Owners of small gardens, balconies and porches want a wind chime that plays by itself in an ordinary breeze. Many are bought as presents, so it should look finished from every side: warm gold tones against dark wood colours, with a garden picture of bamboo and water that reads from both front and back and does not wear off outdoors.

The owner hangs it on a hook already fixed to a beam or bracket, clear of walls, and leaves it there in sun and rain. It must need no adjustment. It should sound whichever way the wind blows, and its notes should agree whatever order they come in. It should hang straight. Children will pull at the lowest part, and that part must not come off.

| Need | Target or limit |
|---|---|
| Yearly volume | 20,000 |
| Size, hanging at rest | at most 560 mm high and 160 mm across |
| Mass | at most 1.3 kg |
| Owner's hook | round wire, 3 to 8 mm thick |
| Strength of the suspension | five times the chime's own weight |
| Wind needed to sound it | 4 m/s or less, from any direction |
| Sound | at least three different notes between 1,100 and 2,200 Hz, no two of them a semitone or a tritone apart |
| Straightness | within 2° of level |
| Downward tug on the lowest part | 20 N |
| Weather | outdoors in sun and rain; the sounding parts drain by themselves |

**Design reasoning**

**What the brief comes down to**

Three demands pull against each other. Tubes that ring well are heavy, the mass limit is 1.3 kg, and a 4 m/s breeze gives only a few hundredths of a newton. The suspension must carry about 60 N, five times a weight of 11.4 N. The tug of 20 N runs up the middle of the chime.

**Notes within the mass limit**

1. *Tubes.* Drawn brass tube, 20 × 1 mm, gives a pitch of about 83,000,000 / L² (Hz, mm). Tube of 25 × 1 mm would need lengths about 12% greater for the same notes, and eight would weigh about 1.28 kg by themselves. The 20 mm tubes weigh 0.90 kg (59.7 mm² × 1,775 mm × 8.53 g/cm³).

2. *Scale.* The notes are E6, Gb6, Ab6 and B6, from lengths of 250.5, 236, 222 and 203 mm. The aims are 1,319, 1,480, 1,661 and 1,976 Hz. The formula reads up to 2% high on the shortest tube because shear lowers the pitch of short tubes more. No pair is a semitone or tritone apart.

3. *Eight tubes on a circle of radius 53 mm.* They are one E6, two Gb6, two Ab6 and three B6. The striker's shortest travel is 10.5 mm, straight at a tube. Aimed between two tubes it travels 11.6 mm; with six tubes that would be 12.7 mm, so the response would be less even. Ten tubes would bring the chime to about 1.39 kg.

**Making a light breeze strike**

4. *One centre cord* carries a wooden striker and, below the tubes, a sail. The striker is 65 mm across, and the gaps between tubes are 20.6 mm, so it cannot escape while it hangs flat. Its middle hangs 129 mm below the tube tops, which is 51 to 64% of the way down each tube, where the tube bends freely.

5. *A sleeve above the striker.* The striker rests on a knot under a 5 mm web. With a 1.2 mm cord in a 2 mm hole, it could tip about 9° on the knot alone. A sleeve reaching 106 mm above it holds it within about 1° of the cord.

6. *Aluminium for sail, sleeve and ferrule.* The sail's pull leaves the ferrule 195 mm below the eyelet. In the worst direction the force needed is (0.47 N × 11.6 + 0.10 N × 14.3) / 195 = 0.035 N. The sail has about 4,500 mm² of metal, and square to the wind it gives that at about 3.3 m/s. In brass the same parts would need 0.057 N and about 4.2 m/s, over the limit. Gold anodising matches the brass.

7. *A pierced picture.* Print would have to go on both faces, and it weathers. Cut-outs in 0.8 mm sheet read from both sides. The sail is 85 mm across and hangs 26 mm below the longest tube.

**Hanging tubes that neither spin nor collide**

8. *One cord for all eight.* A single loop per tube would let it turn and swing into its neighbour. Instead, a 1.2 mm braided polyester cord crosses each tube through two 4 mm holes and rises outside the wall to a staple on either side. This V lets the tube swing in and out, resists spinning and sideways swing, and passes about 6 mm clear of the rim.

9. *Staples.* Eight staples on a radius of 57.4 mm stand halfway between tubes. Each carries at most about 1.2 N, is driven 12 mm into the wood and pinches the cord, so each tube keeps its height.

10. *One hole level, 47 mm down.* The still point of a free tube lies 22.4% from its end, at 45 to 56 mm here. One level needs one drilling stop and keeps the tube tops in line. The price is holes 9 mm above the still point of the longest tube and 1.5 mm below that of the shortest.

**Keeping the top level**

11. *Four legs to one ring.* The unequal tubes shift the weight 1.6 mm off centre. A screw eye close above the top would let it tilt about 3°. Gathering four legs 92 mm above the underside gives 1.6 / 92, or 1.0°.

12. *Ring and ball.* Two cords doubled over the ring make the four legs. A brass ball gathers them, and epoxy in it stops them slipping round the ring. At 60 N each leg pulls 20 N, against a cord strength of 300 N. The ring is 2 mm wire, 20 mm inside, and bends at 60 × 11 / π / 0.785 = 270 MPa, so it would have to be hard all round, even at the weld.

**How each piece is made at 20,000 a year**

- **Tubes:** sawn from stock, cross-drilled, countersunk, faced to pitch, chamfered, deburred inside, brushed and lacquered.
- **Top and striker:** routed from planed acacia and varnished. Both are 19 mm thick with the same 12 mm rim arc, so they share cutters. The striker's sockets stay bare for glue.
- **Sail:** stamped in a progressive die, which the volume pays for. Line slots are 0.9 mm wide, wider than the sheet is thick, and every island keeps a bridge.
- **Sleeve and ferrule:** strip curled to one section and anodised. The seam closes to 0.8 mm, too narrow for the cord.
- **Ball:** turned from 14 mm brass bar.
- **Bought:** welded ring, tubular rivet as eyelet, staples, crimp bead and cord.

**Order of assembly**

1. Set the eyelet in the top and start the staples.
2. Lace the tube cord through all tubes and staples. Level the tubes on a jig, knot the ends and drive the staples home.
3. Double the hanger cords over the ring and thread the ball. Pass the legs through the top, level it, knot them and glue the ball.
4. Draw the knotted centre cord up through the striker, then glue in sleeve and ferrule.
5. Pass the cord up through the eyelet, set the height and knot it on top.
6. Loop the cord through bead and sail, crimp the bead, and prove each one with a 30 N pull.

**Check against the brief**

| Target | Verdict |
|---|---|
| Volume | Not shown yet: the processes suit it, but the hours to lace, knot and crimp 20,000 chimes a year must be worked out |
| Size | Met: 505 mm high, 140 mm across |
| Mass | Met: about 1.16 kg |
| Hook | Met: 20 mm ring opening |
| Five times the weight | To be tested: each leg pulls 20 N against 300 N for the plain cord, but knots weaken it, and the ring's weld is softer than the drawn wire. Annealed, it yields near 210 MPa, below the 270 MPa above, so the ring must first go to 2.5 mm wire (140 MPa) |
| Wind | To be tested: by sum, about 3.3 m/s just brings the striker to a tube, with the sail square to the wind; edge-on it catches almost none, so whether it turns square by itself must be worked out too |
| Sound | Four notes, aimed at 1,319 to 1,976 Hz; pitch to be confirmed on samples |
| Straightness | To be tested: 1.0° by sum, to which unevenly tied legs add |
| Tug of 20 N | To be tested: the crimp should hold about 70 N, an estimate |
| Weather | Open tubes drain: met; the striker's upper socket needs a drain notch; wood, varnish and cord to be tested |

Known weak spots:

- Tubes that share a note play in unison, so eight tubes give four notes.
- The long tubes ring for less time than they would if hung at their still points.
- The sail's free leaves bend under a fingertip push of about 2 N, and children will pull there. This stays open until their tips are joined to the rim or to each other.
- Rain can enter the sleeve's seam, and what collects in the socket leaves only past the cord and knot. The web needs a drain notch that the knot can't close, not in the model yet.

design.py (build123d, millimetres) builds the pieces and their assembly, and ends with product, the parts list, where each made piece names the folder of its shop programs. Its other words: bodies: what moves as one, the first standing still; joins: how the copies of a body hold; joints: a tree, each at 0 in the pose drawn; cables: drawn only; order: each copy with the way it comes from, and how far; show: about six seconds of the product at work; stands: false if it is held, hung or bolted down; mounted: what a wall, door or bench holds; set: formed after fitting; slack: loose by nature, but captive; in_place: wound, tied or threaded where it sits; yearly: how many are made in a year; spec: the ratings, loads, sizes and flows of such a product.

FILE: design.py
from math import cos, degrees, radians, sqrt

from build123d import *


# Tubes, tuned to four notes of the E major pentatonic scale: 1319, 1480, 1661 and 1976 Hz
TUBE_D, TUBE_CHAMFER, TUBE_CIRCLE_R, TUBE_DROP = 20, 0.3, 53, 29
TUBE_WALL = 1
TUBE_HOLE_D, TUBE_HOLE_MOUTH, TUBE_HOLE_DOWN = 4, 5, 47
TUBE_LENGTHS = {"E6": 250.5, "Gb6": 236, "Ab6": 222, "B6": 203}
TUBE_NOTES = [  # in their order round the top, from the front to the right
    "E6", "Gb6", "B6", "B6", "Ab6",
    "B6",
    "Gb6", "Ab6"]
TUBES, FIRST_TUBE = len(TUBE_NOTES), -70
PITCH = 360 / TUBES

# Top
TOP_D, WOOD_T, RIM_R = 140, 19, 12
LEGS, CORD_HOLE_D = 4, 2
LEG_MOUTH_R, LEG_BEND_DOWN = 2, 1.5  # each hanger leg turns over a bell mouth
RECESS_D, RECESS_DEPTH = 6, 6  # in the underside, for the hanger legs' knots
STAPLE_CIRCLE_R = TUBE_CIRCLE_R / cos(radians(PITCH / 2))  # one staple between each two tubes keeps the cord off the rims
STAPLE_CROWN, STAPLE_WIRE, STAPLE_BEND_R = 4.5, 1, 0.7
STAPLE_L, STAPLE_GAP = 14, 0.9  # driven until it pinches the tube cord
EYELET_D, EYELET_BORE, EYELET_HOLE_D = 3, 2, 3.2  # DIN 7340 A tubular rivet, rolled over on the upper face
FLANGE_D, FLANGE_T, FLANGE_R = 4.5, 0.5, 0.3

# Striker: it rests on a knot of the centre cord
STRIKER_D, STRIKER_DROP = 65, 158
SOCKET_D, SOCKET_DEPTH = 6.2, 7  # one in each face, left bare, with room for glue

# Sleeve and ferrule, curled from strip: the sleeve keeps the striker square to the cord, the ferrule hides the knot
SLEEVE_D, SLEEVE_ABOVE = 6, 106
CURL = 300  # degrees; its two flat lips leave a seam of 0.8, where the cord shows but can't pass
FERRULE_BELOW = 28
SLEEVE_T = 0.8
SLEEVE_L, FERRULE_L = SLEEVE_ABOVE + SOCKET_DEPTH, FERRULE_BELOW + SOCKET_DEPTH

# Ring, ball, bead and cords
RING_R = 11  # stock welded ring, 20 inside
RING_WIRE = 2
RING_TURN = FIRST_TUBE + 3 * PITCH
BALL_D, BALL_RISE, BEAD_D, BEAD_GAP = 13, 66, 5, 0.5
BALL_BORE, BALL_MOUTH = 5, 5.6  # countersunk where the cords spread
BEAD_BORE = 1.4  # crimped down from 2.5 in a round die, which packs both strands of the sail's loop into 68% of their section
TAIL_L = 1.5  # the loop's tail stands out above the bead, behind the cord, and is cut hot
CORD_D, CORD_BEND_R, CORD_PLAY = 1.2, 1.6, 0.05
KNOT_D = 4  # double overhand
KNOTTED_STAPLE = 5  # at the back left, where the tube cord's ends meet

# Sail, about its centre. A leaf is (root, tip, width).
SAIL_D, SAIL_DROP = 85, 348
SAIL_T = 0.8
SAIL_HOLE_D, SAIL_HOLE_UP = 4, 36
SAIL_HOLE_CHAMFER = 0.3  # coined on the back, where the punch leaves its burr
SAIL_RIM, CANE_LEFT, CANE_RIGHT, CANE_SLOT_W = 4, -18, -10.3, 1.6
LINE_W = 0.9
TIP_R = 0.3  # the points of leaves and punches are rounded
CANE_SLOTS = [(37.5, 25), (24, -25), (-26, -37)]
CANE_NODES, NODE_SWELL, NODE_R = [24.3, 22.5, 3, -8, -9.8], 0.5, 2
NODE_ENDS = (-16.6, -12.7)  # the node slots leave a bridge at each edge of the cane
SPRAYS = {  # leaves that stand in the window: heart of the spray, then (tip, width)
    (-23, 18): [((-24.5, 27), 2.6), ((-33.5, 23.5), 3), ((-37, 17), 2.8), ((-33.5, 8), 3.2), ((-25, 7.5), 3)],
    (-33.5, 2): [((-32, 10.5), 2.6), ((-39, 9), 2.6), ((-41, 2), 2.8), ((-39.5, -7.5), 3.2), ((-32.5, -10.5), 3),
                 ((-27, -5), 2)],
    (-21.5, -17.5): [((-33.5, -15), 3), ((-34.5, -21.5), 3), ((-29.5, -28), 3), ((-25.5, -31.5), 3),
                     ((-17.5, -27), 2.4), ((-15, -20.5), 2), ((-21, -12.5), 2.6)],
    (-16, -4.5): [((-25.5, -5), 3.6)]}
HEART_D, STALK_W = 3.4, 1.3
STALKS = [((-23, 18), (-29, 28)), ((-23, 19.5), (-17, 12.5)), ((-22.5, 18), (-17, 3))]
CUT_LEAVES = [
    ((8, 26), (14.5, 33.5), 2.6), ((10.5, 25.5), (23.5, 27.5), 2.8), ((13, 23), (25, 18), 3.2),
    ((12, 21.5), (18.5, 12.5), 2.4), ((6.5, 22), (12.5, 11), 2.8), ((2, 21), (7, 10.5), 2.7),
    ((4.5, 28.5), (6.5, 33), 1.4), ((-3, 21), (3.5, 29), 2.2), ((0.5, 22.5), (9.5, 24.5), 1.2),
    ((-5.5, 7.5), (-8.5, -1), 1.6), ((-5, 3), (1.5, -3.5), 2.8), ((-6, -2), (-2, -6.5), 1.5),
    ((-2.5, -34), (1, -36), 1.5)]
BRANCH = [(0.8, 19.5), (-2.8, 13.5), (-5, 9)]
WAVES = [  # slots that wind downward: where they start, turn and end in x, and the levels of their runs
    ([16, 30.5], [8.5]),
    ([0, 3.5], [3.8]),
    ([5, 27, 15, 29.5, 13, 37], [5.7, 2.8, 0, -4.2, -9]),
    ([29.5, 22, 33.5, 9, 28], [-12, -15.5, -19.7, -24.5]),
    ([15.5, 1.5, 21], [-27, -31.5]),
    ([4, 17], [-34.5]),
    ([CANE_RIGHT, -7.5], [-26.6])]
RIPPLES = [  # curls that branch off the waves: three points of an arc
    [(25, -4.2), (25.8, -3), (25.7, -1.8)], [(17, -4.2), (16, -5.7), (16.2, -7.2)], [(15, -4.2), (12, -4.3), (9.3, -4)],
    [(37, -9), (36.8, -7.8), (35.3, -7)], [(29, -19.7), (29.8, -18.5), (29.7, -17.3)],
    [(14, -19.7), (13, -21.2), (13.2, -22.7)], [(5.2, -27), (5.6, -28.4), (5.4, -29.7)],
    [(20, -24.5), (20.6, -27), (19, -29.7)], [(25.5, -24.5), (26.6, -26.3), (26, -28.3)]]


def polar(radius, angle):
    return Vector(radius, 0).rotate(Axis.Z, angle)


def seated(diameter, hole):
    """From the centre of a ball or knot to the mouth of a hole that it meets."""
    return sqrt(diameter**2 - hole**2) / 2


LEG_SPOTS = [polar(TUBE_CIRCLE_R, FIRST_TUBE + k * 360 / LEGS) for k in range(LEGS)]

# Heights as it hangs
SAIL_Z = SAIL_D / 2
BEAD_Z = SAIL_D + BEAD_GAP + BEAD_D / 2
UNDERSIDE_Z = SAIL_Z + SAIL_DROP
TOP_FACE_Z = UNDERSIDE_Z + WOOD_T
STRIKER_Z = UNDERSIDE_Z - STRIKER_DROP
SLEEVE_Z = STRIKER_Z + WOOD_T / 2 - SOCKET_DEPTH
FERRULE_Z = STRIKER_Z - WOOD_T / 2 - FERRULE_BELOW
BALL_Z = TOP_FACE_Z + BALL_RISE
LOOP_Z = BALL_Z + seated(BALL_D, BALL_BORE) + RING_WIRE / 2
UPPER_KNOT_Z = TOP_FACE_Z + FLANGE_T - FLANGE_R + seated(KNOT_D + 2 * FLANGE_R, EYELET_BORE + 2 * FLANGE_R)
LOWER_KNOT_Z = UNDERSIDE_Z + RECESS_DEPTH - seated(KNOT_D, CORD_HOLE_D)
STOP_KNOT_Z = FERRULE_Z + FERRULE_L - seated(KNOT_D, CORD_HOLE_D)
TUBE_PLACES = [Rot(Z=FIRST_TUBE + k * PITCH) * Pos(TUBE_CIRCLE_R, 0, UNDERSIDE_Z - TUBE_DROP) for k in range(TUBES)]
STAPLE_PLACES = [Rot(Z=FIRST_TUBE + (k - 0.5) * PITCH) * Pos(STAPLE_CIRCLE_R, 0, UNDERSIDE_Z) for k in range(TUBES)]
TUBE_KNOT_PLACE = STAPLE_PLACES[KNOTTED_STAPLE] * Pos(0, (STAPLE_WIRE + CORD_D) / 2, -STAPLE_GAP - STAPLE_WIRE - KNOT_D / 2)


def wooden_disc(diameter):
    """A disc about its middle plane, with a bulging rim."""
    flat_r = diameter / 2 - RIM_R + sqrt(RIM_R**2 - (WOOD_T / 2) ** 2)
    with BuildPart() as disc:
        with BuildSketch(Plane.XZ):
            with BuildLine():
                Polyline((flat_r, WOOD_T / 2), (0, WOOD_T / 2), (0, -WOOD_T / 2), (flat_r, -WOOD_T / 2))
                ThreePointArc((flat_r, -WOOD_T / 2), (diameter / 2, 0), (flat_r, WOOD_T / 2))
            make_face()
        revolve(axis=Axis.Z)
    return disc.part


def make_top():
    with BuildPart() as top:
        add(wooden_disc(TOP_D))
        with Locations([Pos(spot.X, spot.Y, -WOOD_T / 2) * Rot(X=180) for spot in LEG_SPOTS]):
            CounterBoreHole(CORD_HOLE_D / 2, RECESS_D / 2, RECESS_DEPTH)
        fillet([mouth.edge() for mouth in top.faces().sort_by(Axis.Z)[-1].inner_wires()], LEG_MOUTH_R)
        Hole(EYELET_HOLE_D / 2)
    return top.part


def make_striker():
    with BuildPart() as striker:
        add(wooden_disc(STRIKER_D))
        with Locations(Pos(Z=WOOD_T / 2), Pos(Z=-WOOD_T / 2) * Rot(X=180)):
            CounterBoreHole(CORD_HOLE_D / 2, SOCKET_D / 2, SOCKET_DEPTH)
    return striker.part


def make_tube(note):
    with BuildPart() as tube:
        with BuildSketch():
            Circle(TUBE_D / 2)
            Circle(TUBE_D / 2 - TUBE_WALL, mode=Mode.SUBTRACT)
        extrude(amount=-TUBE_LENGTHS[note])
        chamfer(tube.edges().filter_by(GeomType.CIRCLE), TUBE_CHAMFER)
        with Locations([Plane((0, side * TUBE_D / 2, -TUBE_HOLE_DOWN), z_dir=(0, side, 0)) for side in (1, -1)]):
            CounterSinkHole(TUBE_HOLE_D / 2, TUBE_HOLE_MOUTH / 2, TUBE_D / 2, 90)
    return tube.part


def curled_strip(length):
    """A thin tube with its seam open to the front."""
    with BuildPart() as strip:
        with BuildSketch():
            with BuildLine():
                curl = CenterArc((0, 0), (SLEEVE_D - SLEEVE_T) / 2, 90 - CURL / 2, CURL)
                Line(curl @ 0, curl @ 0 - (curl % 0) * SLEEVE_T)
                Line(curl @ 1, curl @ 1 + (curl % 1) * SLEEVE_T)
            trace(line_width=SLEEVE_T)
        extrude(amount=length)
    return strip.part


def make_sleeve():
    return curled_strip(SLEEVE_L)


def make_ferrule():
    return curled_strip(FERRULE_L)


def make_ball():
    with BuildPart() as ball:
        Sphere(BALL_D / 2)
        with Locations(Pos(Z=-seated(BALL_D, BALL_MOUTH)) * Rot(X=180)):
            CounterSinkHole(BALL_BORE / 2, BALL_MOUTH / 2, counter_sink_angle=90)
    return ball.part


def make_bead():
    with BuildPart() as bead:
        Sphere(BEAD_D / 2)
        Hole(BEAD_BORE / 2)
    return bead.part


def make_ring():
    with BuildPart() as ring:
        Torus(RING_R, RING_WIRE / 2)
    return ring.part


def leaf(root, tip, width):
    with BuildSketch() as blade:
        with BuildLine():
            SagittaArc(root, tip, width / 2)
            SagittaArc(tip, root, width / 2)
        make_face()
    return blade.sketch


def wave(xs, levels):
    with BuildLine() as path:
        x = xs[0]
        for turn, y, lower in zip(xs[1:], levels, levels[1:]):
            r = (y - lower) / 2
            end = turn - r if turn > x else turn + r
            Line((x, y), (end, y))
            ThreePointArc((end, y), (turn, y - r), (end, lower))
            x = end
        Line((x, levels[-1]), (xs[-1], levels[-1]))
    return path.wire()


def make_sail():
    with BuildSketch() as window:
        Circle(SAIL_D / 2 - SAIL_RIM)
        split(bisect_by=Plane.YZ.offset(CANE_LEFT), keep=Keep.BOTTOM)
        for heart, leaves in SPRAYS.items():
            add([leaf(heart, tip, width) for tip, width in leaves], mode=Mode.SUBTRACT)
            with Locations(heart):
                Circle(HEART_D / 2, mode=Mode.SUBTRACT)
        for ends in STALKS:
            SlotArc(Edge.make_line(*ends), STALK_W, mode=Mode.SUBTRACT)
        with Locations([(CANE_LEFT - NODE_SWELL + NODE_R, y) for y in CANE_NODES]):
            Circle(NODE_R, mode=Mode.SUBTRACT)
        fillet(window.vertices(), TIP_R)
    with BuildSketch() as cut_leaves:
        add([leaf(*cut) for cut in CUT_LEAVES])
        fillet(cut_leaves.vertices(), TIP_R)
    with BuildPart() as sail:
        with BuildSketch():
            Circle(SAIL_D / 2)
            add([window.sketch, cut_leaves.sketch], mode=Mode.SUBTRACT)
            for high, low in CANE_SLOTS:
                with Locations((CANE_RIGHT, (high + low) / 2)):
                    RectangleRounded(CANE_SLOT_W, high - low, CANE_SLOT_W / 4, mode=Mode.SUBTRACT)
            for y in CANE_NODES:
                SlotArc(Edge.make_line(*[(x, y) for x in NODE_ENDS]), LINE_W, mode=Mode.SUBTRACT)
            for path in [wave(*row) for row in WAVES] + [Edge.make_three_point_arc(*arc) for arc in [BRANCH, *RIPPLES]]:
                SlotArc(path, LINE_W, mode=Mode.SUBTRACT)
        extrude(amount=SAIL_T / 2, both=True)
        with Locations(Pos(0, SAIL_HOLE_UP, -SAIL_T / 2) * Rot(X=180)):
            CounterSinkHole(SAIL_HOLE_D / 2, SAIL_HOLE_D / 2 + SAIL_HOLE_CHAMFER, counter_sink_angle=90)
    return sail.part


def make_eyelet():
    """As set: its head under the top, its end rolled over on the upper face."""
    with BuildPart() as eyelet:
        Cylinder(EYELET_D / 2, WOOD_T, align=(Align.CENTER, Align.CENTER, Align.MIN))
        with Locations(Pos(Z=-FLANGE_T / 2), Pos(Z=WOOD_T + FLANGE_T / 2)):
            Cylinder(FLANGE_D / 2, FLANGE_T)
        Hole(EYELET_BORE / 2)
        rims = eyelet.edges().filter_by(GeomType.CIRCLE).group_by(Axis.Z)
        fillet(rims[0] + rims[-1], FLANGE_R)
    return eyelet.part


def round_wire(path, diameter):
    with BuildPart() as wire:
        with BuildSketch(Plane(path @ 0, z_dir=path % 0)):
            Circle(diameter / 2)
        sweep(path=path)
    return wire.part


def make_staple():
    """As driven, with the wood's face at z = 0."""
    x, crown, tip = (STAPLE_CROWN - STAPLE_WIRE) / 2, -STAPLE_GAP - STAPLE_WIRE / 2, STAPLE_L - STAPLE_GAP - STAPLE_WIRE
    with BuildLine() as path:
        FilletPolyline((-x, 0, tip), (-x, 0, crown), (x, 0, crown), (x, 0, tip), radius=STAPLE_BEND_R)
    return round_wire(path.wire(), STAPLE_WIRE)


def make_knot():
    with BuildPart() as knot:
        Sphere(KNOT_D / 2)
    return knot.part


def make_hanger_cord():
    """Up from a stopper knot under the top, through the ball, over the ring and down to another knot."""
    foot, loop_r = polar(TUBE_CIRCLE_R, 180 / LEGS), (RING_WIRE + CORD_D) / 2 + CORD_PLAY
    x = CORD_D / 2 + CORD_PLAY
    leg = [(foot.X, foot.Y, LOWER_KNOT_Z), (foot.X, foot.Y, TOP_FACE_Z - LEG_BEND_DOWN),
           (x, loop_r, BALL_Z - BALL_D / 2), (x, loop_r, LOOP_Z + loop_r)]
    with BuildLine() as path:
        FilletPolyline(*leg, *[(x, -y, z) for x, y, z in reversed(leg)], radius=CORD_BEND_R)
    with BuildPart() as cord:
        add(round_wire(path.wire(), CORD_D))
        with Locations(path.wire() @ 0, path.wire() @ 1):
            add(make_knot())
    return cord.part


def tube_places(note):
    return [place for place, other in zip(TUBE_PLACES, TUBE_NOTES) if other == note]


if __name__ == "__main__":
    staple, knot, hanger_cord = make_staple(), make_knot(), make_hanger_cord()
    tube = {note: make_tube(note) for note in TUBE_LENGTHS}
    assembly = Compound(children=[
        Pos(Z=LOOP_Z + RING_R) * Rot(Z=RING_TURN) * Rot(X=90) * make_ring(),  # Ring-1
        Pos(Z=BALL_Z) * make_ball(),  # Ball-1
        *[Rot(Z=RING_TURN + turn) * hanger_cord for turn in (0, 180)],  # Hanger cord
        Pos(Z=UNDERSIDE_Z + WOOD_T / 2) * make_top(),  # Top-1
        Pos(Z=UNDERSIDE_Z) * make_eyelet(),  # Eyelet-1
        *[place * staple for place in STAPLE_PLACES],  # Staple
        TUBE_KNOT_PLACE * knot,  # Knot-1
        *[place * tube["E6"] for place in tube_places("E6")],  # Tube E6
        *[place * tube["Gb6"] for place in tube_places("Gb6")],  # Tube Gb6
        *[place * tube["Ab6"] for place in tube_places("Ab6")],  # Tube Ab6
        *[place * tube["B6"] for place in tube_places("B6")],  # Tube B6
        *[Pos(Z=z) * knot for z in (UPPER_KNOT_Z, STOP_KNOT_Z)],  # Stop knot
        Pos(Z=SLEEVE_Z) * make_sleeve(),  # Sleeve-1
        Pos(Z=STRIKER_Z) * make_striker(),  # Striker-1
        Pos(Z=FERRULE_Z) * make_ferrule(),  # Ferrule-1
        Pos(Z=BEAD_Z) * make_bead(),  # Bead-1
        Pos(Z=SAIL_Z) * Rot(X=90) * make_sail(),  # Sail-1
    ])

UP, DOWN = Vector(0, 0, 1), Vector(0, 0, -1)
STRIKE = degrees((TUBE_CIRCLE_R - (TUBE_D + STRIKER_D) / 2) / STRIKER_DROP)  # the swing at which the striker meets a tube


def taut(*stops):
    """A cord that runs straight between (body, point) stops and turns closely at each."""
    points = [Vector(point) for _, point in stops]
    runs = [(b - a).normalized() for a, b in zip(points, points[1:])]
    through = [[stops[0][0], points[0], runs[0]]]
    for (body, _), point, before, after in zip(stops[1:], points[1:], runs, runs[1:]):
        through += [[body, point - before * CORD_D / 2, before], [body, point + after * CORD_D / 2, after]]
    return {"d": CORD_D, "finish": "black fabric", "through": through + [[stops[-1][0], points[-1], runs[-1]]]}


def tube_cord():
    """One line from its knot back to its knot: across each tube in turn, and over the staple between it and the next."""
    stops = []
    for k in range(KNOTTED_STAPLE - TUBES, KNOTTED_STAPLE):
        legs = []
        for side, staple in ((-1, STAPLE_PLACES[k]), (1, STAPLE_PLACES[k + 1])):
            crown = staple * Pos(0, -side * (STAPLE_WIRE + CORD_D) / 2, -STAPLE_GAP / 2)
            hole = TUBE_PLACES[k] * Pos(0, side * (TUBE_D + CORD_D) / 2, (TUBE_HOLE_D - CORD_D) / 2 - TUBE_HOLE_DOWN)
            legs.append([("top", crown.position), (f"tube {k % TUBES + 1}", hole.position)])
        stops += [*legs[0], *reversed(legs[1])]
    knot = ("top", TUBE_KNOT_PLACE.position)
    return taut(knot, *stops[1:], stops[0], knot)  # the last end passes through its staple before it is tied to the first


def striker_cord():
    """The centre cord from its knot on the eyelet down to the knot that carries the striker."""
    return taut(("top", UP * UPPER_KNOT_Z), ("top", UP * (UNDERSIDE_Z - FLANGE_T)), ("striker", UP * STOP_KNOT_Z))


def sail_cord():
    """The centre cord below the striker's knot: through the bead, round the sail's eye and right back through the bead."""
    y, eye = (SAIL_T + CORD_D) / 2, SAIL_Z + SAIL_HOLE_UP + (SAIL_HOLE_D - CORD_D) / 2
    mouth = seated(BEAD_D, BEAD_BORE)
    strand = [(BEAD_BORE / 4, BEAD_Z + mouth), (BEAD_BORE / 4, BEAD_Z - mouth), (y, SAIL_D - CORD_D / 2), (y, eye)]
    loop = [*[(0, -off, z) for off, z in strand], *[(0, off, z) for off, z in reversed(strand)], (0, y, BEAD_Z + mouth + TAIL_L)]
    return taut(("striker", UP * STOP_KNOT_Z), ("striker", UP * FERRULE_Z), *[("sail", point) for point in loop])


def breeze():
    """The sail drags the striker to each tube in turn, and the tube just struck swings out and back."""
    steps, struck = [], {}
    still = {f"swing {k + 1}": 0 for k in range(TUBES)}
    for beat in range(TUBES):
        k = 3 * beat % TUBES
        way, side = polar(1, FIRST_TUBE + k * PITCH), (-1) ** beat
        move = {"strike.tilt": -way.X * STRIKE, "strike.lean": -way.Y * STRIKE, "gust.tilt": -way.X * 6, "gust.lean": -way.Y * 6,
                "gust.turn": 45 * side, "sway.tilt": 0.5 * side}
        steps.append({"move": still | move | struck, "seconds": 0.65})
        struck = {f"swing {k + 1}": 4}
    return [*steps, {"move": still | dict.fromkeys(move, 0) | struck, "seconds": 0.65}, {"move": still, "seconds": 0.5}]


def copies(name, count):
    return [f"{name}-{k + 1}" for k in range(count)]


BRASS = {"material": "brass C260", "finish": "brass"}
ANODISED = {"material": "aluminium 5052-H32", "finish": "brass"}  # dyed to match the tubes; light, so that a breeze moves it
PLATED = {"material": "stainless steel 304", "finish": "brass"}
WOOD = {"material": "acacia", "finish": "rosewood"}
CORD, BRAID = {"material": "polyester cord", "finish": "black fabric"}, f"braided polyester cord {CORD_D} mm, 300 N"
STAPLES, HANGER_CORDS = copies("Staple", TUBES), copies("Hanger cord", LEGS // 2)
TUBE_COPIES = [f"Tube {note}-{TUBE_NOTES[:k + 1].count(note)}" for k, note in enumerate(TUBE_NOTES)]
product = {
    "name": "Wind chime",
    "yearly": 20000,
    "pieces": {
        "Ring": {"bought": "welded ring 2 x 20, hard-drawn stainless wire, brass-plated", **PLATED},
        "Ball": {"folder": "ball", "material": "brass C360", "finish": "brass"},
        "Top": {"folder": "top", **WOOD},
        **{f"Tube {note}": {"folder": f"tube_{note.lower()}", **BRASS} for note in TUBE_LENGTHS},
        "Sleeve": {"folder": "sleeve", **ANODISED},
        "Striker": {"folder": "striker", **WOOD},
        "Ferrule": {"folder": "ferrule", **ANODISED},
        "Sail": {"folder": "sail", **ANODISED},
        "Bead": {"bought": f"round crimp bead 5.5 mm, bore 2.5, soft brass, closed to {BEAD_D} mm, bore {BEAD_BORE}", **BRASS},
        "Eyelet": {"bought": "tubular rivet DIN 7340 A 3 x 0.5 x 22", "set": True, **BRASS},
        "Staple": {"bought": "narrow crown staple 4.5 x 14, stainless wire 1 mm, brass-plated", **PLATED},
        "Hanger cord": {"bought": f"{BRAID}, 340 long", **CORD},
        "Knot": {"bought": f"{BRAID}: joins the ends of the one tube cord, 1500 long", **CORD},
        "Stop knot": {"bought": f"{BRAID}: tied in the one centre cord, 450 long", **CORD}},
    "bodies": {
        "ring": ["Ring-1"],
        "top": ["Top-1", "Ball-1", *HANGER_CORDS, "Eyelet-1", *STAPLES, "Knot-1", "Stop knot-1"],
        **{f"tube {k + 1}": [copy] for k, copy in enumerate(TUBE_COPIES)},
        "striker": ["Striker-1", "Sleeve-1", "Ferrule-1", "Stop knot-2"],
        "sail": ["Sail-1", "Bead-1"]},
    "joins": [
        ["Eyelet-1", "Top-1", "stake"],
        *[[cord, "Ball-1", "glue"] for cord in HANGER_CORDS],  # epoxy, once the top is level, stops the legs shifting
        *[[cord, "Top-1", "tie"] for cord in HANGER_CORDS],  # the top sits on their stopper knots
        *[[copy, "Striker-1", "glue"] for copy in ("Sleeve-1", "Ferrule-1")]],  # epoxy, which also seals the sockets

    "joints": [  # all hang loose, and swing until they meet something
        {"name": "sway", "type": "ball", "on": "ring", "moves": "top", "at": [0, 0, LOOP_Z], "axis": UP, "slack": True},
        # A tube also rocks about its holes and shifts along its cord
        *[{"name": f"swing {k + 1}", "type": "hinge", "on": "top", "moves": f"tube {k + 1}", "at": place.position + UP * TUBE_DROP,
           "axis": -place.y_axis.direction, "slack": True} for k, place in enumerate(TUBE_PLACES)],
        {"name": "strike", "type": "ball", "on": "top", "moves": "striker", "at": [0, 0, UNDERSIDE_Z - FLANGE_T], "axis": UP, "slack": True},
        # The sail also rocks in its loop
        {"name": "gust", "type": "ball", "on": "striker", "moves": "sail", "at": [0, 0, FERRULE_Z], "axis": UP, "slack": True}],
    "cables": [tube_cord(), striker_cord(), sail_cord()],
    "order": [
        {"put": ["Top-1"]},
        {"put": ["Eyelet-1"], "from": DOWN, "travel": 22},
        {"put": STAPLES, "from": DOWN, "travel": 15},  # left proud, and driven home once the laced tubes lie level on a jig
        {"put": TUBE_COPIES, "from": DOWN, "travel": 60},
        {"put": ["Knot-1"], "in_place": "tied"},
        {"put": ["Ball-1"], "from": UP, "travel": 30},  # ball and ring wait on a stringing jig
        {"put": ["Ring-1"], "from": UP, "travel": 30},
        *[{"put": [cord], "in_place": "threaded"} for cord in HANGER_CORDS],
        {"group": "clapper", "steps": [
            {"put": ["Striker-1"]},
            {"put": ["Stop knot-2"], "from": DOWN, "travel": 15},  # the knotted cord is drawn up through the striker
            {"put": ["Sleeve-1"], "from": UP, "travel": 15},
            {"put": ["Ferrule-1"], "from": DOWN, "travel": 15}]},
        {"put": ["@clapper"], "from": DOWN, "travel": 250},
        {"put": ["Stop knot-1"], "in_place": "tied"},
        {"put": ["Bead-1"], "from": DOWN, "travel": 20},
        {"put": ["Sail-1"], "from": DOWN, "travel": 30}],  # then the bead is crimped, and the sail proved with a pull of 30 N
    "show": breeze(),
    "spec": {"size": [140, 140, 505], "grams": 1160, "loads": [{"on": "Top-1", "newtons": 60, "way": DOWN}]},  # the load is five times its weight
    "stands": False, "mounted": ["Ring-1"]}
